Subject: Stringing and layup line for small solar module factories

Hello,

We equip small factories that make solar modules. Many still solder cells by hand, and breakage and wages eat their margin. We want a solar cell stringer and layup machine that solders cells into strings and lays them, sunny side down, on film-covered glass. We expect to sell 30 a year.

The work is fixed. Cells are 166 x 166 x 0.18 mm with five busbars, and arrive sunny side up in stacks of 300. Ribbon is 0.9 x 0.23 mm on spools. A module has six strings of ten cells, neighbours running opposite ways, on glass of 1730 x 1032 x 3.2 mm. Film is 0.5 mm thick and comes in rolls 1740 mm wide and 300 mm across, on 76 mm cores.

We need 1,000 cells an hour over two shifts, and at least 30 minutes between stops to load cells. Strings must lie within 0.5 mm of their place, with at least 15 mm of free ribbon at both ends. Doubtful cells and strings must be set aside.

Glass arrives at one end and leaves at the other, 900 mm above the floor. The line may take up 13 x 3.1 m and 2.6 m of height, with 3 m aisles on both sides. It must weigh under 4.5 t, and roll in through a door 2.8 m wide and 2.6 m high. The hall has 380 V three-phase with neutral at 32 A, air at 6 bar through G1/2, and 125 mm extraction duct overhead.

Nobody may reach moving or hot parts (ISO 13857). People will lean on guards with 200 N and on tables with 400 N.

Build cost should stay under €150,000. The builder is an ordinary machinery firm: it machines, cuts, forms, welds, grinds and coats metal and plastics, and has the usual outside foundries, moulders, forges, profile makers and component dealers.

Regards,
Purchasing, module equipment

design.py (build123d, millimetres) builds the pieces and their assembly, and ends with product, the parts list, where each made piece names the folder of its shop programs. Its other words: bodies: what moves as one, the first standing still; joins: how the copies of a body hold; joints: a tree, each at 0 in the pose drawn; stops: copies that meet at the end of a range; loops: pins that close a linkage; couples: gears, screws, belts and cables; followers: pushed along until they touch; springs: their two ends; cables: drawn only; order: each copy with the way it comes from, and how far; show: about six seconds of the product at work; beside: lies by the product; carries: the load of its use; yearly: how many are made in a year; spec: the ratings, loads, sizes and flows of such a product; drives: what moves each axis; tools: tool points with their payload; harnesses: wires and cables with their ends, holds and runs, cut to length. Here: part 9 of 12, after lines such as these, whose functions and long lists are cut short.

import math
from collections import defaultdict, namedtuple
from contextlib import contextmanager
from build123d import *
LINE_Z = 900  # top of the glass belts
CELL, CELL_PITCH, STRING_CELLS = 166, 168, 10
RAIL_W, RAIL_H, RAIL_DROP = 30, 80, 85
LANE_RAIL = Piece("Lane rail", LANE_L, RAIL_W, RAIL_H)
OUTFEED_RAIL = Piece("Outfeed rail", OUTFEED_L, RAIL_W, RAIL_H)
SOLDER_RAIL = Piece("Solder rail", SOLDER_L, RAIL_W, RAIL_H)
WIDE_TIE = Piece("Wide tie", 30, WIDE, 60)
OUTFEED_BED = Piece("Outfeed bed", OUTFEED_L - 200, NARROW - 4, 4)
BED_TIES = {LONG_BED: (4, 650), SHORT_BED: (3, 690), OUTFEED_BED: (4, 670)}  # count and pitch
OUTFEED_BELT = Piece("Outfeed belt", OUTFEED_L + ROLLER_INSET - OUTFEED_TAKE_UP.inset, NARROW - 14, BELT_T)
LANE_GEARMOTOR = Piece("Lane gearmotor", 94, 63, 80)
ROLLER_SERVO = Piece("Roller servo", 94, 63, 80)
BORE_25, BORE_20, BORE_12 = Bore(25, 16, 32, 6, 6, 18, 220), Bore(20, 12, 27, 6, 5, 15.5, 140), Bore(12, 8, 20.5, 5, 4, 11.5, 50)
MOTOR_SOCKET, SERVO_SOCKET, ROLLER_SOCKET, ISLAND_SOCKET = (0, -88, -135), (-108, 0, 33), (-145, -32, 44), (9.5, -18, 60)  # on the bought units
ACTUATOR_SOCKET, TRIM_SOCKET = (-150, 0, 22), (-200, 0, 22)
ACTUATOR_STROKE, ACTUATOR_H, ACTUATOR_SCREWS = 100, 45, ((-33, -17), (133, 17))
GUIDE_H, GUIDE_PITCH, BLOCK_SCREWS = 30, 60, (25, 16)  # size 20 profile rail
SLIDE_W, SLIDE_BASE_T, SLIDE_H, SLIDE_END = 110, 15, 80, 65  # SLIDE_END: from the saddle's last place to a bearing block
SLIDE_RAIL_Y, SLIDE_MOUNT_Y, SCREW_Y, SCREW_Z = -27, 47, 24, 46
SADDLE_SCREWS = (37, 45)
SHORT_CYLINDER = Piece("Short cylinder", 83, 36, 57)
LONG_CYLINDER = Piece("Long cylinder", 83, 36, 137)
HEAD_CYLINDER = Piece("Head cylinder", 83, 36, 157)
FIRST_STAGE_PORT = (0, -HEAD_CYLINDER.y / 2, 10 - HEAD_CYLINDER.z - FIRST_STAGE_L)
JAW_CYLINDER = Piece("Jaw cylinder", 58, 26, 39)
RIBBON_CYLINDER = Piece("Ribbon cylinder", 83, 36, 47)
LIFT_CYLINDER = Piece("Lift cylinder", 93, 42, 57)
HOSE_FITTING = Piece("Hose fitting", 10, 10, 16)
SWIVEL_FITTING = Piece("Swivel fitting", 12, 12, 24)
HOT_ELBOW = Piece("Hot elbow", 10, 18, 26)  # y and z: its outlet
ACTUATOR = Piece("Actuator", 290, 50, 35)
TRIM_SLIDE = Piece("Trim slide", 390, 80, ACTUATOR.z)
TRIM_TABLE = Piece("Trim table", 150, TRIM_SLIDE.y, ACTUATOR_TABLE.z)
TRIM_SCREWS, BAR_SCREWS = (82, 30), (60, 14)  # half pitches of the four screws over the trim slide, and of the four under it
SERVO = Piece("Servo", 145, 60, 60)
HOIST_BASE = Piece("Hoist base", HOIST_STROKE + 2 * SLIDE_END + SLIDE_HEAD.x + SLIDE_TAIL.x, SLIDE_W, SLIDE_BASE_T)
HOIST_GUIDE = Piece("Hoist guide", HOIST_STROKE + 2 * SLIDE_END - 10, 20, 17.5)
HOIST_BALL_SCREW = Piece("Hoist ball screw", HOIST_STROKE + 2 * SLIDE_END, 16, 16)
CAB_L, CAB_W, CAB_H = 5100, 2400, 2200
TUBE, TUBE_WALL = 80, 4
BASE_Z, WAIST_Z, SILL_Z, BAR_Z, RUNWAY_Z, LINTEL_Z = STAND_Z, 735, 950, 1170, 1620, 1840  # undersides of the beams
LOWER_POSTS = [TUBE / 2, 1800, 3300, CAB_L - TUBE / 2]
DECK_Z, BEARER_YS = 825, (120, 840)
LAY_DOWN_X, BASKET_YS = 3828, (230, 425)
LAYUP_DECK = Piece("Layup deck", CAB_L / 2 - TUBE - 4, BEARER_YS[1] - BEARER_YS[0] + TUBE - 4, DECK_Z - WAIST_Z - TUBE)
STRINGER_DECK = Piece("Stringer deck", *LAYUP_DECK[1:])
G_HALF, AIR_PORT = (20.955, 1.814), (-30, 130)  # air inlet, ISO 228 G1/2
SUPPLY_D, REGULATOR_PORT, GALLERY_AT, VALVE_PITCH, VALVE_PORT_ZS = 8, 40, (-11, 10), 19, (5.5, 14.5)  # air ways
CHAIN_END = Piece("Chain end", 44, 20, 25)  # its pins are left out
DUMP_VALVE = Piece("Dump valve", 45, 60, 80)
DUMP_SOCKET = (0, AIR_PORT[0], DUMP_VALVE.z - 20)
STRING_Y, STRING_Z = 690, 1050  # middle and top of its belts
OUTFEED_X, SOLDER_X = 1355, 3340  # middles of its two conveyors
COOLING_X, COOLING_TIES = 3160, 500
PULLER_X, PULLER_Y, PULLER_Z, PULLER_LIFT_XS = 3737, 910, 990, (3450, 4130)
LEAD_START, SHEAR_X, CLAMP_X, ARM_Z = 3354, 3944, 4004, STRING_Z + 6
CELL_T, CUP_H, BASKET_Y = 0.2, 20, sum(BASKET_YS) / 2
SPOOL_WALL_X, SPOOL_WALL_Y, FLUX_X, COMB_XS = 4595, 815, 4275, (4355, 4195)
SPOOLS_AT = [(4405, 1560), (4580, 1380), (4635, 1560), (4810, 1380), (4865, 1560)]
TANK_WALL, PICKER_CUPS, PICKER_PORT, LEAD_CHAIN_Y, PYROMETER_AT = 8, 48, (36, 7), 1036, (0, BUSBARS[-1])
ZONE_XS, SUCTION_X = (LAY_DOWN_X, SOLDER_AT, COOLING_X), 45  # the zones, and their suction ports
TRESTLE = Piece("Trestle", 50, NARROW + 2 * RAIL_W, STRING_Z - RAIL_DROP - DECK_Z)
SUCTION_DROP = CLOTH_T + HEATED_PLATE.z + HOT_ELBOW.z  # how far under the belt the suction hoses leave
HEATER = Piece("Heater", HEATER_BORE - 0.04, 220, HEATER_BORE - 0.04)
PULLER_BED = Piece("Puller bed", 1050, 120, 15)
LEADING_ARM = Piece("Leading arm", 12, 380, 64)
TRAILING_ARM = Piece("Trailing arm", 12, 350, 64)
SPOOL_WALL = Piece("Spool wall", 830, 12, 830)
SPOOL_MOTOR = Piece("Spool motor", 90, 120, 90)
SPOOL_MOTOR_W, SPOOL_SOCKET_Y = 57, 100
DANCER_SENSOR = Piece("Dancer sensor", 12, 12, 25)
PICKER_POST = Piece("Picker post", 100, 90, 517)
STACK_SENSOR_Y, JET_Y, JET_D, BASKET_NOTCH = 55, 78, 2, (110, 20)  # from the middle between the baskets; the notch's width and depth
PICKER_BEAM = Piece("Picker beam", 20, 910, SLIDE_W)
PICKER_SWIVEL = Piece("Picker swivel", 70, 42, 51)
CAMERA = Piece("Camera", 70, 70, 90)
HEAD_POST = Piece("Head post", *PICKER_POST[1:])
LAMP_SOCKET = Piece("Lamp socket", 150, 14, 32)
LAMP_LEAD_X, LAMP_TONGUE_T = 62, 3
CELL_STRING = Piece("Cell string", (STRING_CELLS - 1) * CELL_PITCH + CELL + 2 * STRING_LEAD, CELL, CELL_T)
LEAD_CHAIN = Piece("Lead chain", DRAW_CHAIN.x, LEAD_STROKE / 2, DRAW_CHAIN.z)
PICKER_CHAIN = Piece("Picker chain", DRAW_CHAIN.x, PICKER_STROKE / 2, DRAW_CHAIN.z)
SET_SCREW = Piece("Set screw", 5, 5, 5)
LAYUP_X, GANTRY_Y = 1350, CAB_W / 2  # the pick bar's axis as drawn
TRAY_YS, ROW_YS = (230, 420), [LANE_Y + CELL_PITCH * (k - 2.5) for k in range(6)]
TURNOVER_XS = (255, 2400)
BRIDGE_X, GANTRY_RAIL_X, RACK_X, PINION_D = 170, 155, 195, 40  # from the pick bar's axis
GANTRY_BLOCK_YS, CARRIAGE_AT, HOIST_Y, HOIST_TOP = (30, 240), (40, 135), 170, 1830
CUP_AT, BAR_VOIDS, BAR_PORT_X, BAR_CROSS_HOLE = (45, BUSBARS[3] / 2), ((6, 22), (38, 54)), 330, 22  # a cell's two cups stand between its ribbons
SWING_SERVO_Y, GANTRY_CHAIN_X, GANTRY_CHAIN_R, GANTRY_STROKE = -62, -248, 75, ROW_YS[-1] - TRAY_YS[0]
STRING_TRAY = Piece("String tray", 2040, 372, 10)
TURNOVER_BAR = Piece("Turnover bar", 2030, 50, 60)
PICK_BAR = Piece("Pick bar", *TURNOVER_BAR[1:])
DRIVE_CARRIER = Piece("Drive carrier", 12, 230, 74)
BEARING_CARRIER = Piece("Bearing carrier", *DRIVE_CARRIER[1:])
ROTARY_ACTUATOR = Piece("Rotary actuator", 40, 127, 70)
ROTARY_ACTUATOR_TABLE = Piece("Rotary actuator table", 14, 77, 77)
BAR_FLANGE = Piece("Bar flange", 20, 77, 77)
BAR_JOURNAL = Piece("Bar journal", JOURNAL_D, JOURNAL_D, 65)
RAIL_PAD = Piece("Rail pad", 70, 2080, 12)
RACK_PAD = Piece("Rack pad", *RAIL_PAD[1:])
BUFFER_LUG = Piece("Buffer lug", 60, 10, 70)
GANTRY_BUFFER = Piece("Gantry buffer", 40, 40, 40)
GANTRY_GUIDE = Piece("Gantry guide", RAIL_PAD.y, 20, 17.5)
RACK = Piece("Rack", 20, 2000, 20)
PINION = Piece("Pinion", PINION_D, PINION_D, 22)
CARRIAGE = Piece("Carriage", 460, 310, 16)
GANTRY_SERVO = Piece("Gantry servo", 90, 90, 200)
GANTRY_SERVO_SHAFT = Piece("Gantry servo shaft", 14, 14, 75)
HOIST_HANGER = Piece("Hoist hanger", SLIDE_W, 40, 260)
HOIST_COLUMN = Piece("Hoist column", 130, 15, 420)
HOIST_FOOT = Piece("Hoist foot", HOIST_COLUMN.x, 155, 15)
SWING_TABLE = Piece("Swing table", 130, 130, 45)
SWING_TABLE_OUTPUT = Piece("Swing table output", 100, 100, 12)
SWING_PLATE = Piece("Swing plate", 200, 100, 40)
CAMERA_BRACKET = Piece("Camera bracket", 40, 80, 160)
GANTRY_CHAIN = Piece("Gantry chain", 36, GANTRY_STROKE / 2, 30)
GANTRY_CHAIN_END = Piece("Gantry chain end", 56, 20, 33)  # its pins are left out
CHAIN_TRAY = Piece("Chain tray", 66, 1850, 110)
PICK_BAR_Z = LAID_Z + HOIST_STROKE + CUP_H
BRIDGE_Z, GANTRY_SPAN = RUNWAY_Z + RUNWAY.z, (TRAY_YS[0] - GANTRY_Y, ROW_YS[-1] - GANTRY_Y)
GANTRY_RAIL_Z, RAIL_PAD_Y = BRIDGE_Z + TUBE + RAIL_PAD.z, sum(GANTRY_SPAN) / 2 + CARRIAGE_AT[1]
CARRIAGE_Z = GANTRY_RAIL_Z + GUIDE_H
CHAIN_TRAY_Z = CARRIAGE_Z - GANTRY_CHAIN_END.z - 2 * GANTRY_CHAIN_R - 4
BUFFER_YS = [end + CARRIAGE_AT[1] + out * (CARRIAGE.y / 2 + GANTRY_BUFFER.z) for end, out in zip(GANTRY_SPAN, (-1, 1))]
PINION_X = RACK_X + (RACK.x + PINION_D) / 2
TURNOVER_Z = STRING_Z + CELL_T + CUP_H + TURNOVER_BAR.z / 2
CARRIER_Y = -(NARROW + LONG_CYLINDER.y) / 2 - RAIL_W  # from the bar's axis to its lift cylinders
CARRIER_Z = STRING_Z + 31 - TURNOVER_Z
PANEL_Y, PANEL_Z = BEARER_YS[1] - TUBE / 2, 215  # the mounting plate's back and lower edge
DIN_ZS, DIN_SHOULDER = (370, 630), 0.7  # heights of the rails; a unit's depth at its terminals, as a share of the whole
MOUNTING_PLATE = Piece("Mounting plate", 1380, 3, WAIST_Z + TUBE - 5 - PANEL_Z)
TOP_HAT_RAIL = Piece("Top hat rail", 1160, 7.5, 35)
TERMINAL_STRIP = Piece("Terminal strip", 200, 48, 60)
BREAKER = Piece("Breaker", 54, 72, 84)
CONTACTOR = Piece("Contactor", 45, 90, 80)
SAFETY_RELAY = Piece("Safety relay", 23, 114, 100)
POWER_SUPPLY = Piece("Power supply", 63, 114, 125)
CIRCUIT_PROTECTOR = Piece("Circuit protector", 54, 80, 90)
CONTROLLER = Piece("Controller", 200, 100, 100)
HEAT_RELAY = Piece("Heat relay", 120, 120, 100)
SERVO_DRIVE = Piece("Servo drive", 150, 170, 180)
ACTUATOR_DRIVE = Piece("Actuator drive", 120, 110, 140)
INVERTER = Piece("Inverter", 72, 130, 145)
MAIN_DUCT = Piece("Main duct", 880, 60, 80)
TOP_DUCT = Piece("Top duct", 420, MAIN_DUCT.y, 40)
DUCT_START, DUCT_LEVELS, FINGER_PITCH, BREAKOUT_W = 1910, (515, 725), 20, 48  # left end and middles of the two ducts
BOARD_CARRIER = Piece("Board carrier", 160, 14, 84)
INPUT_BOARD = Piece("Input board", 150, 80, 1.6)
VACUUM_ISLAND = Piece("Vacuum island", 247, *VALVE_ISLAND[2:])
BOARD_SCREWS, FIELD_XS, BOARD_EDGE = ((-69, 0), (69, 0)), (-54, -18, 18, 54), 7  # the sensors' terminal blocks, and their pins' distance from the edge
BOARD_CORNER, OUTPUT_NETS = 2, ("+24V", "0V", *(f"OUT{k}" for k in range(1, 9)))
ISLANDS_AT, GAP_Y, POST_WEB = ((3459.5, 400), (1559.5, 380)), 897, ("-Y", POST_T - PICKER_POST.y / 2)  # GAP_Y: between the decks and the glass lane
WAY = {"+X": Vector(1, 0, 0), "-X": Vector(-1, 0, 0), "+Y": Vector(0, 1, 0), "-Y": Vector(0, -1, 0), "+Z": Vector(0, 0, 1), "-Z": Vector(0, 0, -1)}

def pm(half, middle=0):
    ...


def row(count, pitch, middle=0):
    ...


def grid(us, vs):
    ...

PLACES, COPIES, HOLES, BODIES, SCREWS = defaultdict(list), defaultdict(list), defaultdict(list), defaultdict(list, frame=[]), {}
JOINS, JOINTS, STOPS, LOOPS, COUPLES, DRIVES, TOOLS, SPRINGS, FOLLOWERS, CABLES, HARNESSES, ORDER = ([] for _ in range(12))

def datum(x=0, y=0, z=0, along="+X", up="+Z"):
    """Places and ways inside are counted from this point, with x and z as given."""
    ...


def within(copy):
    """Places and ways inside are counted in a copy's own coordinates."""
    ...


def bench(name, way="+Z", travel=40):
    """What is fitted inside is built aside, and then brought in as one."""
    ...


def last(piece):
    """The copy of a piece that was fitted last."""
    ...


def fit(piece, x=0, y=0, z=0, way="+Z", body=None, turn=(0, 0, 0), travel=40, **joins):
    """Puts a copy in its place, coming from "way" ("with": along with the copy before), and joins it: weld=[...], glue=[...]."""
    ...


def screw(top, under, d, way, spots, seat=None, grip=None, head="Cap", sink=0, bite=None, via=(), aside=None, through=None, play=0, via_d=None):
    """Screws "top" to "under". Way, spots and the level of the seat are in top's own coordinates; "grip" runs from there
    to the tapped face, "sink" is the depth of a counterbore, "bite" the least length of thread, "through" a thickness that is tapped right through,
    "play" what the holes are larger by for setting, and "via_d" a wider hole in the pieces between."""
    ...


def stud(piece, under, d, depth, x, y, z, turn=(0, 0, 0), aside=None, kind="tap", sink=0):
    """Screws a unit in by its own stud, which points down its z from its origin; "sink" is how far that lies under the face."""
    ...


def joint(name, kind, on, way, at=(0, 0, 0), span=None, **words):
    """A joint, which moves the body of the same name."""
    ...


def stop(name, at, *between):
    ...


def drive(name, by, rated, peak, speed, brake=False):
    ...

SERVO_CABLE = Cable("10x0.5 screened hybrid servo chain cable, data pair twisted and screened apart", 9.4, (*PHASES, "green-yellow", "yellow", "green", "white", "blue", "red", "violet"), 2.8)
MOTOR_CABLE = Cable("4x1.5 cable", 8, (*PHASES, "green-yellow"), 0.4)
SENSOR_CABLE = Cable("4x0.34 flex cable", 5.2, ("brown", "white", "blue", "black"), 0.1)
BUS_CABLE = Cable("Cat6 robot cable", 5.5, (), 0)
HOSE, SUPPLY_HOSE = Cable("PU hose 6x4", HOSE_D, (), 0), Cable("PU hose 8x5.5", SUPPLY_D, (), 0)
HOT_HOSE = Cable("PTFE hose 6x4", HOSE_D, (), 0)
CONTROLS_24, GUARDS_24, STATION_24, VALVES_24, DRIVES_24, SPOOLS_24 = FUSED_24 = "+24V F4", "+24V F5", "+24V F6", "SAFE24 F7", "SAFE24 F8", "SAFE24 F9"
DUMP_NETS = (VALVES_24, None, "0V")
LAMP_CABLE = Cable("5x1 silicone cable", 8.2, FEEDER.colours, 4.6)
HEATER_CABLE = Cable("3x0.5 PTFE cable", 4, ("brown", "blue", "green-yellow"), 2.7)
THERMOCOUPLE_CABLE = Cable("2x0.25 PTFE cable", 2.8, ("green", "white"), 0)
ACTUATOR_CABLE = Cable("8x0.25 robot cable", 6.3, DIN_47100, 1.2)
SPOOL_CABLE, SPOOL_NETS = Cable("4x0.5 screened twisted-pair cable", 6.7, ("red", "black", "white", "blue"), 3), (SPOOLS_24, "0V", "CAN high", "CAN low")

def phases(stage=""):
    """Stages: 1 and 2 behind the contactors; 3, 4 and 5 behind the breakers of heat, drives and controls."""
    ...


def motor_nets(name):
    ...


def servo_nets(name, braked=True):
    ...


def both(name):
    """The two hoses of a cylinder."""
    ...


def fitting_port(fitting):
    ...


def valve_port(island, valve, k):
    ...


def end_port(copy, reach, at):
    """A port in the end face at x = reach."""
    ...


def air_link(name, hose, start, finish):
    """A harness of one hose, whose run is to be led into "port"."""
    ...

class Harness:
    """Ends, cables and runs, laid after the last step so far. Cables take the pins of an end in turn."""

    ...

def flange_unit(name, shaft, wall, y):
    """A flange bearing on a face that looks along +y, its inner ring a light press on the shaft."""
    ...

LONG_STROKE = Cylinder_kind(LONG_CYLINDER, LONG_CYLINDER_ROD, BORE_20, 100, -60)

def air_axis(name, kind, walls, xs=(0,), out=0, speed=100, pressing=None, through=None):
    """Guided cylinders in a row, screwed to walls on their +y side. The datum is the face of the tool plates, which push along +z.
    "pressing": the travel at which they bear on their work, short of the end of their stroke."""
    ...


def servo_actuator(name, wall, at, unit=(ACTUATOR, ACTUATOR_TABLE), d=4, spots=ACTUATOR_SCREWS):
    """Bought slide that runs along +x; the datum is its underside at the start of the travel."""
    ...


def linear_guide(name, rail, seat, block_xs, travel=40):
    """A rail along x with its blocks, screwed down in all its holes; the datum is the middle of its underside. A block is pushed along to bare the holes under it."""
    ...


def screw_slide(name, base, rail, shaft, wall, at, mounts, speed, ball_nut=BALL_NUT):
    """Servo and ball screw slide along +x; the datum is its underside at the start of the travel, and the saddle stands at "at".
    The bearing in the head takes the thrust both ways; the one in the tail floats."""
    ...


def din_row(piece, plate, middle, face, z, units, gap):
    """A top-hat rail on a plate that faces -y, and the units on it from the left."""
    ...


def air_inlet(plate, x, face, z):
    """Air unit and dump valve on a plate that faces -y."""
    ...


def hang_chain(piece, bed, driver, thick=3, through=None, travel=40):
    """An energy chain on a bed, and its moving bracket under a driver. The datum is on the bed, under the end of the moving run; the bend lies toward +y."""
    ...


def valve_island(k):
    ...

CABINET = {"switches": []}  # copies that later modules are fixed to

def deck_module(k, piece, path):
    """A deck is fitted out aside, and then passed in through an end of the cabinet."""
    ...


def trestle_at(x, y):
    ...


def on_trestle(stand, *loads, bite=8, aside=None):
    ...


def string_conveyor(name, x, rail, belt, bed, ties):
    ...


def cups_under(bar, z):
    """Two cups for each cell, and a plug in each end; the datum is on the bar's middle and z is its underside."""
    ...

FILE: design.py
def string_turnover(rail):
    """The bar lifts a string off the outfeed belt and rolls it sunny side down."""
    name = "turnover"
    with datum(0, STRING_Y, TURNOVER_Z):
        with datum(0, CARRIER_Y, CARRIER_Z):
            plates = air_axis("turnover lift", LONG_STROKE, (rail, rail), TURNOVER_XS, speed=200)
        with bench("turnover unit"):
            with datum(LAYUP_X):
                bar = fit(TURNOVER_BAR, z=-TURNOVER_BAR.z / 2, body=name)
                cups_under(bar, -TURNOVER_BAR.z / 2)
                flange = fit(BAR_FLANGE, -(TURNOVER_BAR.x + BAR_FLANGE.x) / 2, way="-X", body=name)
                screw(flange, bar, 6, "+X", grid(pm(14), 0), sink=9)
                journal = stud(BAR_JOURNAL, bar, 8, BAR_CROSS_HOLE + 2, TURNOVER_BAR.x / 2, 0, 0, (0, 90, 0))
                stud(SET_SCREW, bar, 5, BAR_VOIDS[0][0], TURNOVER_BAR.x / 2 - BAR_CROSS_HOLE, 0, -TURNOVER_BAR.z / 2, (180, 0, 0))
            back = TURNOVER_XS[0] + DRIVE_CARRIER.x / 2
            unit = fit(ROTARY_ACTUATOR, back, way="-X", body="turnover lift"), fit(ROTARY_ACTUATOR_TABLE, back, way="with", body=name)
            screw(flange, unit[1], 5, "-X", grid(pm(32), 0))
            carriers = [fit(piece, x, way=way, body="turnover lift") for piece, x, way in zip((DRIVE_CARRIER, BEARING_CARRIER), TURNOVER_XS, ("-X", "+X"))]
            screw(carriers[0], unit[0], 6, "+X", grid(pm(42), 0))
            with datum(TURNOVER_XS[1], along="-Y"):
                flange_unit(name, journal, carriers[1], BEARING_CARRIER.x / 2)
            with within(journal):
                stud(SWIVEL_FITTING, journal, 5, 6, 0, 0, BAR_JOURNAL.z)
        for carrier, plate in zip(carriers, plates):
            screw(carrier, plate, 5, "-Z", grid(pm(BORE_20.screw_x), CARRIER_Y), CARRIER_Z + 12, 12)
        joint(name, "hinge", "turnover lift", "+X", (back, 0, 0), (0, 180), after={"turnover lift": LONG_STROKE.stroke})
    drive(name, unit, 2.7, 3.8, 180)


def string_outfeed():
    with deck_module(0, LAYUP_DECK, [(0, 0, 3), (-2800, 0, 0)]):
        CABINET["tray stands"] = [trestle_at(x, sum(TRAY_YS) / 2) for x in pm(600, LAYUP_X)]
        string_turnover(string_conveyor("outfeed belt", OUTFEED_X, OUTFEED_RAIL, OUTFEED_BELT, OUTFEED_BED, row(*BED_TIES[OUTFEED_BED]))[0])
        valve_island(1)
        turnover_air()


def string_store():
    """The tray goes in when the hoses under it are laid."""
    way, tray_z = [(0, 0, 350), (-2600, 0, 0)], DECK_Z + TRESTLE.z
    tray = fit(STRING_TRAY, LAYUP_X, sum(TRAY_YS) / 2, tray_z, way)
    for stand in CABINET["tray stands"]:
        on_trestle(stand, tray, bite=6, aside=(60, 0, -50))
    fit(CELL_STRING, LAYUP_X, TRAY_YS[1], tray_z + STRING_TRAY.z - 2, way, rests=[tray])


def swing_head(saddle):
    """Column and rotary table, drawn raised; the datum is on the floor under the pick bar's middle."""
    plate_z = PICK_BAR_Z + PICK_BAR.z + ACTUATOR_H
    case_z, foot_y = plate_z + SWING_PLATE.z + SWING_TABLE_OUTPUT.z, HOIST_Y - SLIDE_H - HOIST_FOOT.y / 2
    column_y, column_z = (HOIST_FOOT.y - HOIST_COLUMN.y) / 2, case_z + SWING_TABLE.z + HOIST_FOOT.z
    with bench("hoist column", "-Z", 120):
        column = fit(HOIST_COLUMN, 0, foot_y + column_y, column_z, body="hoist")
        foot = fit(HOIST_FOOT, 0, foot_y, column_z - HOIST_FOOT.z, "-Z", "hoist")
        screw(foot, column, 8, "+Z", grid(pm(45), column_y), bite=16)
    screw(column, saddle, 6, "+Y", grid(pm(SADDLE_SCREWS[1]), pm(SADDLE_SCREWS[0], HOIST_TOP - column_z)))
    unit = fit(SWING_TABLE, 0, 0, case_z, "-Z", "hoist", travel=130), fit(SWING_TABLE_OUTPUT, 0, 0, plate_z + SWING_PLATE.z, "with", "swing")
    screw(foot, unit[0], 6, "-Z", [(-52, -52 - foot_y), (52, 45 - foot_y)])
    joint("swing", "hinge", "hoist", "+Z", (0, 0, case_z), (0, 180))
    drive("swing", unit, 20, 60, 120)
    plate = fit(SWING_PLATE, 0, 0, plate_z, "-Z", "swing")
    screw(plate, unit[1], 6, "+Z", grid(pm(36), 0), sink=28, bite=8)
    return plate


def pick_head(plate):
    """Trim slide and pick bar, with a camera toward each end."""
    with datum(-ACTUATOR_STROKE / 2, 0, PICK_BAR_Z + PICK_BAR.z + ACTUATOR_H, up="-Z"):
        table = servo_actuator("trim", plate, ACTUATOR_STROKE / 2, (TRIM_SLIDE, TRIM_TABLE), 6, grid(pm(TRIM_SCREWS[0], ACTUATOR_STROKE / 2), pm(TRIM_SCREWS[1])))
    with bench("pick bar unit", [(0, 0, -60), (0, 300, 0), (CAB_L, 0, 0)]):
        bar = fit(PICK_BAR, 0, 0, PICK_BAR_Z, body="trim")
        cups_under(bar, PICK_BAR_Z)
        stud(HOSE_FITTING, bar, 5, 5, BAR_PORT_X, -PICK_BAR.y / 2, PICK_BAR_Z + sum(BAR_VOIDS[0]) / 2, (90, 0, 0))
        for x in pm(5 * CELL_PITCH):
            top, y = PICK_BAR_Z + PICK_BAR.z / 2 + CAMERA_BRACKET.z - 10, -(PICK_BAR.y + CAMERA_BRACKET.y) / 2
            bracket = fit(CAMERA_BRACKET, x, y, top, "-Y", "trim", (0, 180, 0))
            screw(bracket, bar, 6, "+Y", grid(pm(10), CAMERA_BRACKET.z - 10), CAMERA_BRACKET.y / 2 - 8, 8)
            screw(bracket, fit(CAMERA, x, y - 15, top - 8, "-Z", "trim", (0, 0, 90)), 4, "+Z", grid(pm(12), -15), grip=8)
    screw(bar, table, 5, "+Z", grid(*map(pm, BAR_SCREWS)), bite=10)  # set in sealant, as they cross the vacuum void


def layup_gantry():
    """A carriage on two rails, driven by rack and pinion, and its hoist."""
    pads = last(RAIL_PAD), last(RACK_PAD)
    with datum(LAYUP_X, GANTRY_Y):
        buffers = [stud(GANTRY_BUFFER, lug, 8, BUFFER_LUG.y, BRIDGE_X + (TUBE - GANTRY_BUFFER.x) / 2, y, CARRIAGE_Z + CARRIAGE.z / 2, (90 * out, 0, 0))
                   for lug, y, out in zip(COPIES[BUFFER_LUG], BUFFER_YS, (-1, 1))]
        runners = {}
        for x, seat in zip(pm(GANTRY_RAIL_X), pads):
            with datum(x, RAIL_PAD_Y, GANTRY_RAIL_Z, "+Y"):
                runners.update(zip(grid(x, GANTRY_BLOCK_YS), linear_guide("gantry", GANTRY_GUIDE, seat, [y - RAIL_PAD_Y for y in GANTRY_BLOCK_YS], 150)))
        rack = fit(RACK, RACK_X, RAIL_PAD_Y, GANTRY_RAIL_Z, travel=150)
        screw(rack, pads[1], 6, "-Z", grid(0, row(4, 625)), sink=7, bite=7)
        with bench("gantry carriage", [(0, 0, 3), (0, 300, 0), (0, 0, 1000)]):
            hanger = fit(HOIST_HANGER, 0, HOIST_Y + HOIST_HANGER.y / 2, CARRIAGE_Z - HOIST_HANGER.z, body="gantry")
            with datum(0, HOIST_Y, HOIST_TOP, "-Z", "-Y"):
                saddle = screw_slide("hoist", HOIST_BASE, HOIST_GUIDE, HOIST_BALL_SCREW, hanger, 0, grid((70, 200), pm(SLIDE_MOUNT_Y)), 400)
            plate = swing_head(saddle)
            carriage = fit(CARRIAGE, *CARRIAGE_AT, CARRIAGE_Z, body="gantry", travel=300)
            screw(carriage, hanger, 10, "-Z", grid(pm(30, -CARRIAGE_AT[0]), HOIST_Y + HOIST_HANGER.y / 2 - CARRIAGE_AT[1]))
            seat = (PINION_X, CARRIAGE_AT[1], CARRIAGE_Z + CARRIAGE.z)
            motor = fit(GANTRY_SERVO, *seat, body="gantry", travel=60), fit(GANTRY_SERVO_SHAFT, *seat, "with", "gantry pinion")
            screw(motor[0], carriage, 5, "-Z", grid(0, pm(38)), 8, 8)
            pinion = fit(PINION, *seat[:2], GANTRY_RAIL_Z + 1, "-Z", "gantry pinion", press=motor[1:])
        for (x, y), runner in runners.items():
            screw(carriage, runner, 5, "-Z", grid(pm(BLOCK_SCREWS[1], x - CARRIAGE_AT[0]), pm(BLOCK_SCREWS[0], y - CARRIAGE_AT[1]))[::3], sink=6, bite=6)
        with datum(GANTRY_CHAIN_X, 0, CHAIN_TRAY_Z + 4):
            hang_chain(GANTRY_CHAIN, last(CHAIN_TRAY), carriage, CARRIAGE.z, 4, 120)
        pick_head(plate)
        joint("gantry", "slide", "frame", "+Y", (0, 0, CARRIAGE_Z), GANTRY_SPAN)
        joint("gantry pinion", "hinge", "gantry", "+Z", (PINION_X, CARRIAGE_AT[1], GANTRY_RAIL_Z))
    for end, rubber in zip(GANTRY_SPAN, buffers):
        stop("gantry", end, carriage, rubber)
    COUPLES.append({"follows": "gantry pinion", "drive": "gantry", "ratio": 360 / (math.pi * PINION_D), "between": [pinion, rack], "unit": True})
    drive("gantry", motor, 550, 1650, 1000)


def electric_panel():
    rows = ((SERVO_DRIVE, SERVO_DRIVE, ACTUATOR_DRIVE, INVERTER, HEAT_RELAY, TERMINAL_STRIP, CIRCUIT_PROTECTOR),
            (BREAKER, BREAKER, BREAKER, CONTACTOR, CONTACTOR, SAFETY_RELAY, POWER_SUPPLY, CONTROLLER, BOARD_CARRIER))
    face, rail_x = PANEL_Y - MOUNTING_PLATE.y, -90
    with datum(CAB_L / 2), bench("electric panel", [(0, -300, 0), (0, 0, CAB_H)]):
        plate = fit(MOUNTING_PLATE, 0, PANEL_Y - MOUNTING_PLATE.y / 2, PANEL_Z)
        for z, units in zip(DIN_ZS, rows):
            din_row(TOP_HAT_RAIL, plate, rail_x, face, z, units, 20)
        for duct, z in zip((MAIN_DUCT, TOP_DUCT), DUCT_LEVELS):
            fit(duct, DUCT_START + (duct.x - CAB_L) / 2, face - duct.y / 2, z - duct.z / 2, "-Y", glue=[plate])
        with within(last(BOARD_CARRIER)):
            screw(fit(INPUT_BOARD, 0, -BOARD_CARRIER.y, 0, "-Y", turn=(90, 0, 0)), last(BOARD_CARRIER), 3, "-Z", BOARD_SCREWS)
        air_inlet(plate, 600, face, 400)
    screw(plate, CABINET["bearers"][1][1], 8, "+Y", grid(pm(550), WAIST_Z + TUBE / 2 - PANEL_Z))


def panel_wiring():
    """Single wires with ferrules in the two ducts, and the patch leads of the bus. The safety relay drops K1 and K2, and reads back their mirror contacts.
    In series they cut heat and mains drives, and with their fourth poles SAFE24, which feeds the 24 V actuators, the station's valves and both dump valves."""
    loom = Harness("Panel")
    (heat, drives, controls), contactors, servos = COPIES[BREAKER], COPIES[CONTACTOR], COPIES[SERVO_DRIVE]
    lower = {"terminals": COPIES[TERMINAL_STRIP][0], "heat relay": last(HEAT_RELAY), "inverter": last(INVERTER), "actuators": last(ACTUATOR_DRIVE), "servos 2": servos[1], "servos 1": servos[0]}
    upper = {"controller": last(CONTROLLER), "supply": last(POWER_SUPPLY), "safety": last(SAFETY_RELAY), "K2": contactors[1], "K1": contactors[0], "F3": controls, "F2": drives, "F1": heat}
    fed = ("F1", "F2", "F3", "K1", "K2", "safety")
    for name, unit, out in (*((*k, "+Z") for k in lower.items()), *((*k, "-Z") for k in upper.items()), *((name + " in", upper[name], "+Z") for name in fed)):
        loom.terminal(name, unit, "ferrule", 0, -20, out)
    loom.terminal("supply in", upper["supply"], "ferrule", -22, -20)
    loom.terminal("heat return", lower["heat relay"], "ferrule", 35, -20, "+Z")
    loom.terminal("monitor", upper["safety"], "ferrule", 0, -40)
    loom.made_up_early(upper["safety"], "monitor")
    loom.board("board", last(INPUT_BOARD), "J5", 0, "-Y")
    for start, finish, nets, mm2, amps in (
            ("terminals", "K1 in", phases(), 6, 17), ("K1", "K2 in", phases(1), 6, 17), ("K2", "F1 in", phases(2), 2.5, 9), ("K2", "F2 in", phases(2), 2.5, 8),
            ("F1", "heat relay", phases(3), 2.5, 9), ("F2", "terminals", phases(4), 2.5, 8), ("terminals", "F3 in", ["L1"], 2.5, 2.4), ("F3", "supply in", ["5L1"], 1.5, 2.4),
            ("terminals", "supply", ("N", "PE"), 1.5, 2.4), ("supply", "terminals", ("+24V", "0V"), 4, 13), ("terminals", "heat return", ("N", "PE"), 2.5, 5),
            ("terminals", "servos 1", ("4L1", "N", "PE"), 2.5, 5), ("terminals", "servos 2", ("4L2", "N", "PE"), 2.5, 4), ("terminals", "inverter", (*phases(4), "PE"), 1.5, 0.5),
            ("terminals", "K1 in", ["+24V"], 4, 8), ("K1", "K2 in", ["K1 24"], 4, 8), ("K2", "terminals", ["SAFE24"], 4, 8),
            ("monitor", "K1 in", ["Y1"], 0.75, 0.1), ("K1", "K2 in", ["Y2"], 0.75, 0.1), ("K2", "monitor", ["Y3"], 0.75, 0.1), ("monitor", "controller", ["stopped"], 0.75, 0.1),
            ("terminals", "actuators", (DRIVES_24, SPOOLS_24), 1.5, 4), ("terminals", "actuators", ["0V"], 1.5, 7), ("terminals", "controller", (CONTROLS_24, "0V"), 1.5, 2),
            ("terminals", "safety", ("S11", "S21", "S1.7", "S2.7", "reset"), 0.75, 0.1), ("terminals", "safety in", (GUARDS_24, "0V"), 0.75, 0.5),
            ("safety in", "K1 in", ["K1 coil"], 0.75, 0.2), ("safety in", "K2 in", ["K2 coil"], 0.75, 0.2), ("terminals", "K1 in", ["0V"], 0.75, 0.2), ("terminals", "K2 in", ["0V"], 0.75, 0.2),
            ("board", "controller", (f"{OUTPUT_NETS[0]}>{CONTROLS_24}", *OUTPUT_NETS[1:]), 0.75, 0.1)):
        for net in nets:
            loom.wire(net, start, finish, mm2, amps)
    run = loom.lay("terminals", 40, **loom.break_out(last(MAIN_DUCT), "terminals")).to(z=DUCT_LEVELS[0])
    run.through(last(MAIN_DUCT), {2650: ("board", "heat return", "heat relay"), 2540: ("controller", "inverter"), 2400: ("supply", "actuators", "safety", "monitor"),
                                  2260: ("supply in", "servos 2"), 2128: ("K2", "K1", "F3"), 2050: ("F2", "servos 1", "F1")})
    run.to(x=DUCT_START - 40).to(z=DUCT_LEVELS[1]).through(last(TOP_DUCT), {1925: ("F1 in", "F2 in", "F3 in"), 2130: ("K1 in",), 2200: ("K2 in", "safety in")})
    fuses = Harness("Fuses")
    fuses.terminal("terminals", lower["terminals"], "ferrule", 55, -29, "+Z")
    fuses.terminal("protector", last(CIRCUIT_PROTECTOR), "ferrule", 0, -40, "+Z")
    for net, amps in zip(("+24V", "SAFE24", "0V", *FUSED_24), (5, 8, 0.1, 2.5, 1.7, 0.8, 1, 4, 3)):
        fuses.wire(net, "terminals", "protector", 4 if net in ("+24V", "SAFE24") else 1.5, amps)
    fuses.lay("terminals", 35, dressed=True).to(z=DIN_ZS[0] + 95).into("protector")
    dump = Harness("Dump valve")
    dump.terminal("terminals", lower["terminals"], "ferrule", 90, -8, "+Z")
    dump.end("valve", last(DUMP_VALVE), "M12 4", DUMP_SOCKET, "+Z")
    dump.cable(SENSOR_CABLE, "terminals", "valve", DUMP_NETS)
    dump.lay("terminals", 25).tie(last(MOUNTING_PLATE), z=540).to(z=675).tie(last(MOUNTING_PLATE), x=3110).into("valve")
    nodes = [last(CONTROLLER), *reversed(list(lower.values())[1:])]
    for k, (start, finish) in enumerate(zip(nodes, nodes[1:]), 1):
        patch = Harness(f"Bus {k}")
        patch.terminal("out", start, "RJ45", 20, -63 if k == 1 else -71, "-Z" if k == 1 else "+Z")
        patch.terminal("in", finish, "RJ45", -20, -63 if k == 1 else -71, "+Z")
        patch.cable(BUS_CABLE, "out", "in")
        patch.lay("out", 35).to(z=sum(DIN_ZS) / 2 + 20).into("in")


def drive_cable(loom, name, unit, x, motor, socket, out):
    """From the underside of a drive to the socket of its motor."""
    cable, plug, nets = {SERVO_DRIVE: (SERVO_CABLE, "M17 10", servo_nets(name)), INVERTER: (MOTOR_CABLE, "M12 power 4", motor_nets(name)),
                         ACTUATOR_DRIVE: (ACTUATOR_CABLE, "M12 8", [f"{name} {pair}{pole}" for pair in ("A", "B", "data", "brake") for pole in "+-"])}[unit.piece]
    by, words = {SERVO_DRIVE: ("pluggable 5.08 10", {}), INVERTER: ("ferrule", {"pitch": 7.62}), ACTUATOR_DRIVE: ("pluggable 3.81 8", {})}[unit.piece]
    loom.end(name + " feed", unit, by, (x, -0.5 * unit.piece.y, -unit.piece.z / 2), "-Z", "+Y", fitted_in_place=True, **words)
    loom.end(name, motor, plug, socket, out)
    loom.cable(cable, name + " feed", name, nets)


def behind_panel(loom, names, x, lane):
    """From the lower row under the mounting plate and up its back, to a lane on the underside of the rear bearers."""
    runs = [loom.lay(name, 60).to(z=PANEL_Z - 45).to(x=x, y=PANEL_Y + 25).to(z=280).to(y=PANEL_Y + 10, z=360) for name in names]
    runs[0].tie(last(MOUNTING_PLATE), "riser", z=420)
    for run in runs[1:]:
        run.into("riser")
    return runs[0].tie(last(MOUNTING_PLATE), z=560).to(z=600).to(y=lane, z=WAIST_Z - 10)

def stringer_drives():
    loom, servos, small = Harness("Stringer drives"), last(SERVO_DRIVE), last(ACTUATOR_DRIVE)
    middle, right, post, beam, actuators = CABINET["bearers"][1][1], CABINET["bearers"][2][1], last(PICKER_POST), last(PICKER_BEAM), COPIES[ACTUATOR]
    drive_cable(loom, "solder belt", servos, -40, COPIES[ROLLER_SERVO][0], ROLLER_SOCKET, "+Z")
    for name, x, motor in zip(("leading arm", "picker"), (0, 40), COPIES[SERVO]):
        drive_cable(loom, name, servos, x, motor, SERVO_SOCKET, "+Z")
    for name, x, motor in zip(("trailing arm", "cell lift 1", "cell lift 2"), (-22, 0, 22), actuators):
        drive_cable(loom, name, small, x, motor, ACTUATOR_SOCKET, "-X")
    loom.end("spools feed", small, "pluggable 3.81 4", (11, -24, -ACTUATOR_DRIVE.z / 2), "-Z", "+Y", fitted_in_place=True)
    loom.end("spools", *spool_socket(COPIES[SPOOL_MOTOR][3], "+X"))
    loom.cable(SPOOL_CABLE, "spools feed", "spools", SPOOL_NETS)
    trunk = behind_panel(loom, loom.feeds(), 2230, 860).tie(middle, "A", x=(2350, 2620, 2855)).tie(middle, x=3180).tie(right, "B", x=(3450, 3740)).tie(right, "C", x=3900)
    trunk.tie(right, "D", x=4300).to(x=4420, y=GAP_Y).to(z=950).into("trailing arm", slack=15)
    run = loom.lay("D", 45).tie(right, x=(4600, 4860)).to(x=4970, y=GAP_Y).to(z=900).to(y=SPOOL_WALL_Y + SPOOL_WALL.y + 4, z=1000)
    run.tie(last(SPOOL_WALL), z=(1140, 1220)).to(z=1260).into("spools")
    loom.lay("A", 60).to(x=2975, y=GAP_Y).to(z=860).to(y=835, z=945).tie(last(SOLDER_RAIL), "rail", ("-Y", RAIL_W / 2), z=985)
    loom.fan("rail", 70, "solder belt")
    loom.fan("rail", 80, "leading arm", slack=20)
    loom.lay("B", 50).to(x=3857).to(y=600).to(z=450).fork("lifts", z=430)
    loom.fan("lifts", 40, "cell lift 1", "cell lift 2", z=390)
    run = loom.lay("C", 60).to(x=3990).to(y=560).to(z=870).to(x=3967, y=512, z=970).tie(post, face=POST_WEB, z=(1015, 1110, 1200)).to(z=1270).to(y=600).to(x=3958, y=680, z=1320)
    run.mount(beam, "+X", 12, y=740).mount(beam, "+X", 12, y=1000).to(y=1143).to(z=1440).to(x=3735).into("picker")


def lane_drives():
    loom, left, beam = Harness("Lane drives"), CABINET["bearers"][0][1], CABINET["ties"]["waist"][0]
    drive_cable(loom, "outfeed belt", COPIES[SERVO_DRIVE][0], 54, COPIES[ROLLER_SERVO][1], ROLLER_SOCKET, "+Z")
    drive_cable(loom, "glass belt", last(INVERTER), 0, last(LANE_GEARMOTOR), (-200, -45, 0), "-X")
    trunk = behind_panel(loom, loom.feeds(), 2130, 862).tie(left, "A", x=(1700, 1300, 900, 520))
    trunk.to(x=420, y=GAP_Y).to(z=860).to(y=832, z=945).tie(last(OUTFEED_RAIL), face=("-Y", RAIL_W / 2), z=985).into("outfeed belt")
    run = loom.lay("A", 60).to(x=TUBE + 40).to(y=950).to(x=TUBE + 5, y=1100, z=WAIST_Z + TUBE / 2).tie(beam, y=(1180, 1600, 2020))
    run.to(y=2230).to(x=370).into("glass belt")


def heat_wiring():
    """One cable brings each lamp its switched phase, another takes the neutrals back, and both earth the head; the heaters' own leads pass through the front rail."""
    loom, relay, deck = Harness("Heat"), last(HEAT_RELAY), last(STRINGER_DECK)
    loom.terminal("lamps", relay, "ferrule", 32, -60)
    loom.terminal("heaters", relay, "pluggable 5.08 9", -25, -60)
    loom.terminal("thermocouples", relay, "pluggable 3.81 6", -10, -35)
    for name, socket, x, nets in zip(("rear socket", "front socket"), COPIES[LAMP_SOCKET], pm(LAMP_LEAD_X), (["N"] * 4, [f"lamp {k}" for k in range(1, 5)])):
        loom.end(name, socket, "ferrule", (x, LAMP_SOCKET.y / 2, 35 + LAMP_SOCKET.z / 2), "+Z", pitch=4, fitted_in_place=True)
        loom.cable(LAMP_CABLE, "lamps", name, [*nets, "PE"])
    for k, heater in enumerate(COPIES[HEATER], 1):
        loom.end(f"heater {k}", heater, "lead", (0, HEATER.y / 2, 0), "+Y", fitted_in_place=True)
        loom.cable(HEATER_CABLE, "heaters", f"heater {k}", (f"heater {k}", "N", "PE"))
        loom.cable(THERMOCOUPLE_CABLE, "thermocouples", f"heater {k}", (f"zone {k}+", f"zone {k}-"))
    run = behind_panel(loom, ("lamps", "heaters", "thermocouples"), 2560, 830).tie(CABINET["bearers"][1][1], x=(2820, 3120)).to(x=3420).to(x=3560, y=700).to(y=490).fork("deck", z=DECK_Z + 10)
    run.to(z=900).to(x=3625, y=503, z=1000).tie(last(HEAD_POST), "post", POST_WEB, z=(1050, 1230))
    for name, socket in zip(("rear socket", "front socket"), COPIES[LAMP_SOCKET]):
        x, y, z = loom.places[name][0]
        loom.lay("post", 50).to(z=1330).to(x=x, z=1480).to(y=y).tie(socket, face=("+Y", LAMP_TONGUE_T), slack=40, z=z + 32).to(z=z).reach(name)
    for k, x in enumerate(ZONE_XS, 1):
        run = loom.lay("deck", 25).to(z=DECK_Z + 75).to(y=541)
        if x == COOLING_X:
            run.to(x=x + 170).to(x=x + 90, y=485, z=DECK_Z + 3).tie(deck, x=x + 50)
        run.to(x=x).to(y=541, z=DECK_Z + 120).to(z=STRING_Z - 13).into(f"heater {k}")


def stringer_air():
    """The island has, from the left, two twin ejectors for the zones and the picker, and the valves of the air jets, both puller lifts, gripper, shear, clamp, picker lift and both stages of the lamp head."""
    run = air_link("Stringer air", SUPPLY_HOSE, end_port(last(DUMP_VALVE), DUMP_VALVE.x / 2, (AIR_PORT[0], 0)), end_port(COPIES[VACUUM_ISLAND][0], VACUUM_ISLAND.x / 2, GALLERY_AT))
    run.to(x=LOWER_POSTS[2]).to(z=WAIST_Z - 5).tie(CABINET["ties"]["waist"][2], y=(680, 470)).to(y=389).to(x=3670).to(z=DECK_Z + 50).to(x=3620).into("port")


def puller_air():
    loom, island, deck, bed = Harness("Puller air"), last(VACUUM_ISLAND), last(STRINGER_DECK), last(PULLER_BED)
    flank = "+X", LEADING_ARM.x / 2
    for name, valve, case in zip(("left lift", "right lift", "gripper", "shear", "clamp"), (3, 4, 5, 6, 7), COPIES[LIFT_CYLINDER] + COPIES[RIBBON_CYLINDER] + COPIES[JAW_CYLINDER]):
        loom.cylinder(name, island, valve, case)
    first, *others = loom.feeds()
    trunk = loom.lay(first, 40).to(y=460).to(x=3460, y=580, z=DECK_Z + 17).fork("A", y=630)
    loom.gather("A", 40, *others)
    trunk.to(y=660).to(x=3600, y=700).tie(deck, y=770).to(y=850).mount(deck, "+Z", 17, "B", x=3920).to(x=4020).to(z=PULLER_Z - 26).tie(bed, "C", y=950, slack=15)
    loom.lay("A", 30).to(y=660).to(x=3370, y=710, z=DECK_Z + 6).tie(deck, "left", y=780)
    for name in both("left lift"):
        loom.lay("left", 30).to(y=820).to(y=945, z=935).into(name)
    for name in both("right lift"):
        loom.lay("B", 30).to(x=4055).to(y=945, z=935).into(name)
    run = loom.lay("C", 30).to(y=LEAD_CHAIN_Y).to(x=3850, z=PULLER_Z + 11).chain(last(LEAD_CHAIN), COPIES[CHAIN_END][0])
    run.to(x=LEAD_START + 100).to(y=1010, z=1085).to(x=LEAD_START + 50, y=950).tie(last(LEADING_ARM), "gripper", flank, y=(900, 830))
    run = loom.lay("C", 60).to(y=1075).to(x=CLAMP_X + 13, z=1088).tie(last(TRAILING_ARM), face=flank, slack=70, y=PULLER_Y)
    run.to(y=895).to(x=CLAMP_X + 20, y=852, z=1112).fork("clamp", y=825)
    for name in ("gripper", "clamp"):
        loom.fan(name, 30, *both(name))
    for name in both("shear"):
        loom.lay("clamp", 30).to(y=800).to(y=755, z=1170).to(x=SHEAR_X - 28, y=605).into(name, slack=10)


def lamp_air():
    loom, island, case = Harness("Lamp air"), last(VACUUM_ISLAND), last(HEAD_CYLINDER)
    loom.cylinder("head", island, 9, case)
    loom.hose("first stage", valve_port(island, 10, 0), (case, FIRST_STAGE_PORT, "-Y"))
    run, *others = (loom.lay(name, 30).to(y=450).to(z=DECK_Z + 80).to(x=3600, y=420).to(x=3692).to(y=505, z=1000) for name in loom.feeds())
    run.tie(last(HEAD_POST), "A", POST_WEB, z=1050).tie(last(HEAD_POST), "B", POST_WEB, z=1230)
    for other in others:
        other.into("A")
    for name in (*both("head"), "first stage"):
        loom.lay("B", 30).to(z=1270).to(x=3730, z=1340).to(y=605).into(name)


def spool_socket(motor, out):
    """The bus comes in at one flank and goes on from the other; the dancer's sensor is plugged in below."""
    return motor, "M8 4" if out == "-Z" else "M12 4", tuple(WAY[out] * SPOOL_MOTOR_W / 2 + WAY["+Y"] * SPOOL_SOCKET_Y), out


def spool_wiring():
    """Behind the spool wall: each dancer's sensor goes to its own motor, and short leads chain the motors."""
    wall, motors, back = last(SPOOL_WALL), COPIES[SPOOL_MOTOR], SPOOL_WALL_Y + SPOOL_WALL.y
    for k, (sensor, motor, (x, z)) in enumerate(zip(COPIES[DANCER_SENSOR], motors, SPOOLS_AT), 1):
        lead = Harness(f"Dancer {k}")
        lead.end("sensor", sensor, "lead", (0, 0, DANCER_SENSOR.z), "+Z")
        lead.end("motor", *spool_socket(motor, "-Z"))
        lead.cable(SENSOR_CABLE, "sensor", "motor", (f"dancer {k} supply", None, "0V", f"dancer {k} down"))
        run = lead.lay("sensor", 25).to(y=back + 55).to(z=990).to(y=back + 3, z=1040).tie(wall, z=(1080, z - 210))
        run.to(z=z - 190).to(x=x, y=back + SPOOL_SOCKET_Y, z=z - 100).into("motor")
    for k, (start, out, finish, inlet) in enumerate(((3, "-X", 1, "+X"), (1, "-X", 0, "-X"), (0, "+X", 2, "-X"), (2, "+X", 4, "-X")), 1):
        link = Harness(f"Spool link {k}")
        link.end("out", *spool_socket(motors[start], out))
        link.end("in", *spool_socket(motors[finish], inlet))
        link.cable(SPOOL_CABLE, "out", "in", SPOOL_NETS)
        run = link.lay("out", 45)
        if out == inlet:
            run.to(x=4420).to(x=4260, y=back + 4).tie(wall, z=1470).to(z=SPOOLS_AT[finish][1])
        run.into("in", slack=1)


def suction_hoses():
    """From the ejectors along the front rail, and through it to the three plates, where they are pushed in before the belt goes on."""
    loom, rail, flank = Harness("Suction"), COPIES[SOLDER_RAIL][0], ("+Y", RAIL_W / 2)
    for k, elbow in enumerate(COPIES[HOT_ELBOW], 1):
        loom.hose(f"zone {k}", valve_port(last(VACUUM_ISLAND), *divmod(3 - k, 2)), fitting_port(elbow), HOT_HOSE)
        loom.made_up_early(elbow, f"zone {k}")
    first, *others = loom.feeds()
    run = loom.lay(first, 27).to(y=450).to(x=3375, y=500, z=DECK_Z + 7).tie(last(STRINGER_DECK), "A", y=520)
    loom.gather("A", 27, *others)
    run.to(y=550).to(y=548, z=STRING_Z - 62).tie(rail, "B", flank, x=3500).tie(rail, "C", flank, x=3730)
    for k, (x, run) in enumerate(zip(ZONE_XS, (loom.lay("C", 27).to(x=3760), loom.lay("B", 27).to(x=3540), loom.lay("A", 27).to(y=560))), 1):
        run.to(x=x + SUCTION_X + math.copysign(85, SOLDER_X - x), y=540, z=DECK_Z + 100).to(x=x + SUCTION_X).to(y=525, z=STRING_Z - SUCTION_DROP).into(f"zone {k}")


def picker_wiring():
    loom, island, case, post = Harness("Picker"), COPIES[VACUUM_ISLAND][0], COPIES[LONG_CYLINDER][0], last(PICKER_POST)
    deck = last(STRINGER_DECK)
    drive_cable(loom, "swivel", last(ACTUATOR_DRIVE), 44, last(PICKER_SWIVEL), (-21, 0, -22), "-X")
    loom.cylinder("lift", island, 8, case)
    loom.hose("vacuum", valve_port(island, 1, 1), fitting_port(COPIES[HOSE_FITTING][2]))
    for k, fitting in enumerate(COPIES[HOSE_FITTING][:2]):
        loom.hose(f"jet {k + 1}", valve_port(island, 2, k), fitting_port(fitting))
    run = behind_panel(loom, ["swivel feed"], 2364, 845).tie(CABINET["bearers"][1][1], x=(2480, 2760, 3060)).tie(CABINET["bearers"][2][1], x=(3400, 3820))
    run.to(x=3980).to(y=560).to(z=880).to(x=4060, y=540).to(y=450).to(x=3970, z=1000).tie(post, "post", POST_WEB, z=1080)
    first, *others = (loom.lay(name, 35).to(y=455).to(y=541, z=DECK_Z + 48 + 8 * k).to(x=3560).to(x=3640, z=DECK_Z + 7) for k, name in enumerate(loom.feeds("lift", "vacuum", "jet")))
    first.fork("deck", x=3665).tie(deck, "corner", x=4120).to(x=4170).to(y=450, z=850).to(x=3970, z=1000).into("post")
    for hose in others:
        hose.into("deck")
    loom.lay("corner", 35).to(x=4200).tie(deck, "jets", y=(470, 390))
    for name, y in zip(("jet 1", "jet 2"), pm(JET_Y, BASKET_Y)):
        loom.lay("jets", 35).to(y=BASKET_Y).to(z=DECK_Z + 70).to(x=4050, y=y, z=STRING_Z).into(name)
    run.radius = 35
    run.tie(post, face=POST_WEB, z=1225).to(z=1245).to(x=3982, z=1290).to(z=1371).to(x=3919, y=480).chain(last(PICKER_CHAIN), COPIES[CHAIN_END][1])
    run.to(y=610).to(x=3875, y=600, z=1435).to(x=LAY_DOWN_X - LONG_CYLINDER.y / 2 - 14.5, y=660, z=1405)
    run.mount(case, "-X", 14.5, "case", z=1350)
    for name in both("lift"):
        loom.lay("case", 20).to(z=1305).to(x=3756, y=665).into(name)
    for name, y in (("swivel", 550), ("vacuum", 520)):
        loom.lay("case", 50).to(z=1295).to(y=y).into(name, slack=40)


def turnover_air():
    """The island has, from the left, the ejectors of pick bar and turnover bar, the valves of left lift, turnover and right lift, two spares, both pushers, the glass stop and a third spare."""
    loom, island, deck = Harness("Turnover air"), last(VACUUM_ISLAND), last(LAYUP_DECK)
    for name, valve, case in (("left lift", 2, COPIES[LONG_CYLINDER][1]), ("right lift", 4, last(LONG_CYLINDER))):
        loom.cylinder(name, island, valve, case)
    for k, (name, z) in enumerate(zip(both("turn"), pm(18))):
        loom.hose(name, valve_port(island, 3, k), (last(ROTARY_ACTUATOR), (ROTARY_ACTUATOR.x - 8, -ROTARY_ACTUATOR.y / 2, z), "-Y"))
    loom.hose("vacuum", valve_port(island, 1, 0), fitting_port(last(SWIVEL_FITTING)))
    first, *others = loom.feeds()
    run = loom.lay(first, 30).to(y=425).to(x=1515, y=480, z=DECK_Z + 8).tie(deck, "A", y=510).to(y=600).to(x=1300).to(x=1100, y=505).tie(deck, "left", x=(1000, 700, 420))
    loom.gather("A", 30, *others)
    loom.lay("A", 50).to(y=580).to(x=1750).to(x=1850, y=525).tie(deck, "right", x=(1900, 2260))
    for side, x in (("left", 340), ("right", 2330)):
        for name in both(side + " lift"):
            loom.lay(side, 30).to(x=x).to(x=TURNOVER_XS[side == "right"], y=470).into(name)
    for name in both("turn"):
        loom.lay("left", 50).to(x=330).to(x=290, y=360, z=900).to(z=1000).into(name, slack=30)
    loom.lay("right", 70).to(x=2560).to(z=1100).to(y=STRING_Y).into("vacuum", slack=70)


def layup_air():
    feeder, island = COPIES[VACUUM_ISLAND]
    deck, tie, half, low = last(LAYUP_DECK), CABINET["stop tie"], VACUUM_ISLAND.x / 2, DECK_Z + 8
    run = air_link("Layup air", SUPPLY_HOSE, end_port(feeder, -half, GALLERY_AT), end_port(island, half, GALLERY_AT))
    run.tie(last(STRINGER_DECK), x=(3150, 2750)).tie(deck, x=2300).to(x=2200).to(x=2050, y=475).tie(deck, x=1950).to(x=1880).to(x=1760, y=369).into("port")
    loom = Harness("Lane air")
    for name, valve, case in zip(("stop", "front pusher", "rear pusher"), (9, 7, 8), COPIES[SHORT_CYLINDER]):
        loom.cylinder(name, island, valve, case)
    first, *others = loom.feeds()
    run = loom.lay(first, 35).to(y=430).to(x=1616, y=490, z=low).tie(deck, "A", y=530).fork("B", y=680).to(y=850).to(x=1700, y=906, z=855).tie(COPIES[LANE_RAIL][0], x=(1890, 2110))
    loom.gather("A", 30, *others)
    run.to(x=2200, y=GAP_Y).to(z=WAIST_Z + 45).to(y=980).to(x=tie.place.position.X - WIDE_TIE.z / 2, y=1080, z=834).tie(tie, "C", y=(1140, 1400)).tie(tie, y=(1750, 2020))
    run.to(y=2060).to(y=2150, z=785).to(y=2215).to(x=2200, y=2192, z=855).tie(last(LANE_RAIL), "D", x=(2120, 1880, 1680, 1500))
    for name in both("stop"):
        loom.lay("C", 30).to(y=1450).to(x=2180).into(name)
    loom.lay("B", 30).to(y=750).to(x=1430).to(y=908).tie(COPIES[LANE_RAIL][0], "E", ("+Y", RAIL_W / 2), z=LINE_Z - 21)
    for name in both("front pusher"):
        loom.lay("E", 30).to(z=975).into(name)
    for name in both("rear pusher"):
        loom.lay("D", 30).to(x=1430).to(z=975).into(name)


def gantry_wiring():
    """Up the front left post, through the energy chain, in a hanging loop to the hoist, and down the hollow rotary table to the bar."""
    loom, servos, controller, bar = Harness("Gantry"), COPIES[SERVO_DRIVE][0], last(CONTROLLER), last(PICK_BAR)
    left, carriage, column = CABINET["bearers"][0][1], last(CARRIAGE), last(HOIST_COLUMN)
    drive_cable(loom, "gantry", servos, -54, last(GANTRY_SERVO), (0, 30, 160), "+Y")
    drive_cable(loom, "hoist", servos, -18, COPIES[SERVO][2], SERVO_SOCKET, "+Z")
    drive_cable(loom, "swing", servos, 18, last(SWING_TABLE), (30, SWING_SERVO_Y, 135), "+X")
    drive_cable(loom, "trim", last(ACTUATOR_DRIVE), -44, last(TRIM_SLIDE), TRIM_SOCKET, "-X")
    run = behind_panel(loom, loom.feeds(), 2020, 838).tie(left, "A", x=1650).tie(left, x=(1250, 850, 450)).to(x=216).to(y=330).to(z=DECK_Z + 70)
    loom.hose("vacuum", valve_port(last(VACUUM_ISLAND), 0, 0), fitting_port(last(HOSE_FITTING)))
    run.to(x=95, y=55, z=1150).tie(CABINET["front", "posts"][0], "post", z=1220).tie(CABINET["front", "posts"][0], z=1420).to(z=1470).to(x=130, y=180, z=1600).to(y=175, z=1680)
    loom.lay("vacuum feed", 40).to(y=480).tie(last(LAYUP_DECK), x=(1300, 900, 500)).to(x=150).to(y=200).to(x=95, y=55, z=1150).into("post")
    for name, camera, x, side in zip(("left camera", "right camera"), COPIES[CAMERA][1:], (-60, -40), ("-Y", "+Y")):
        loom.terminal(name + " port", controller, "RJ45", x, -50, "+Z")
        loom.end(name, camera, "M12 8", (0, 20 * WAY[side].Y, -22), side)
        loom.cable(BUS_CABLE, name + " port", name)
        loom.lay(name + " port", 30).to(z=735).to(y=790, z=712).to(y=838).to(x=1750, z=722).into("A")
    run.tie(CABINET["runways"][0], x=(280, 620, 960)).to(x=LAYUP_X + GANTRY_CHAIN_X).to(y=280, z=1692).tie(last(CHAIN_TRAY), face=("+Z", 4), y=(340, 640, 940))
    run.chain(last(GANTRY_CHAIN), last(GANTRY_CHAIN_END)).to(y=1120).to(x=1240, z=1895).tie(carriage, "B", y=1220)
    loom.lay("B", 60).to(y=1290).to(z=2000).to(y=1175, z=2073).into("hoist")
    loom.lay("B", 60).to(x=1215, y=1465).tie(carriage, x=(1320, 1480)).to(x=1575).into("gantry")
    run.to(y=1280).to(x=1255, y=1340, z=1950).to(x=1278, y=1400).mount(last(HOIST_HANGER), "-X", 17, z=1790)
    run.to(z=1480).to(x=1268, y=1282).mount(column, "-X", 17, z=1760).to(z=1785).to(y=1250, z=1840).to(x=1390, y=1262).tie(column, "C", z=1740)
    loom.lay("C", 60).to(z=1620).to(x=1500, z=1536).into("swing")
    run.radius = 30
    run.to(z=1690).to(x=LAYUP_X, y=GANTRY_Y, z=1540).to(z=PICK_BAR_Z + PICK_BAR.z + ACTUATOR_H + 12).tie(last(SWING_PLATE), "D", ("+Z", 4), y=GANTRY_Y + 42)
    loom.lay("D", 35).to(y=1300).to(x=1010, z=1330).into("trim")
    run.radius = 60
    run.to(y=1325).to(x=LAYUP_X + 225, z=PICK_BAR_Z + PICK_BAR.z + 7).tie(bar, "E", slack=10, y=GANTRY_Y)
    loom.lay("E", 30).to(y=1120).into("vacuum")
    for name, xs in (("left camera", row(6, -140, 1050)), ("right camera", row(4, 110, 1880))):
        loom.lay("E", 30).to(y=1140).to(x=(xs[0] + LAYUP_X + 225) / 2, y=1165, z=PICK_BAR_Z + sum(BAR_VOIDS[1]) / 2).tie(bar, x=xs).into(name)
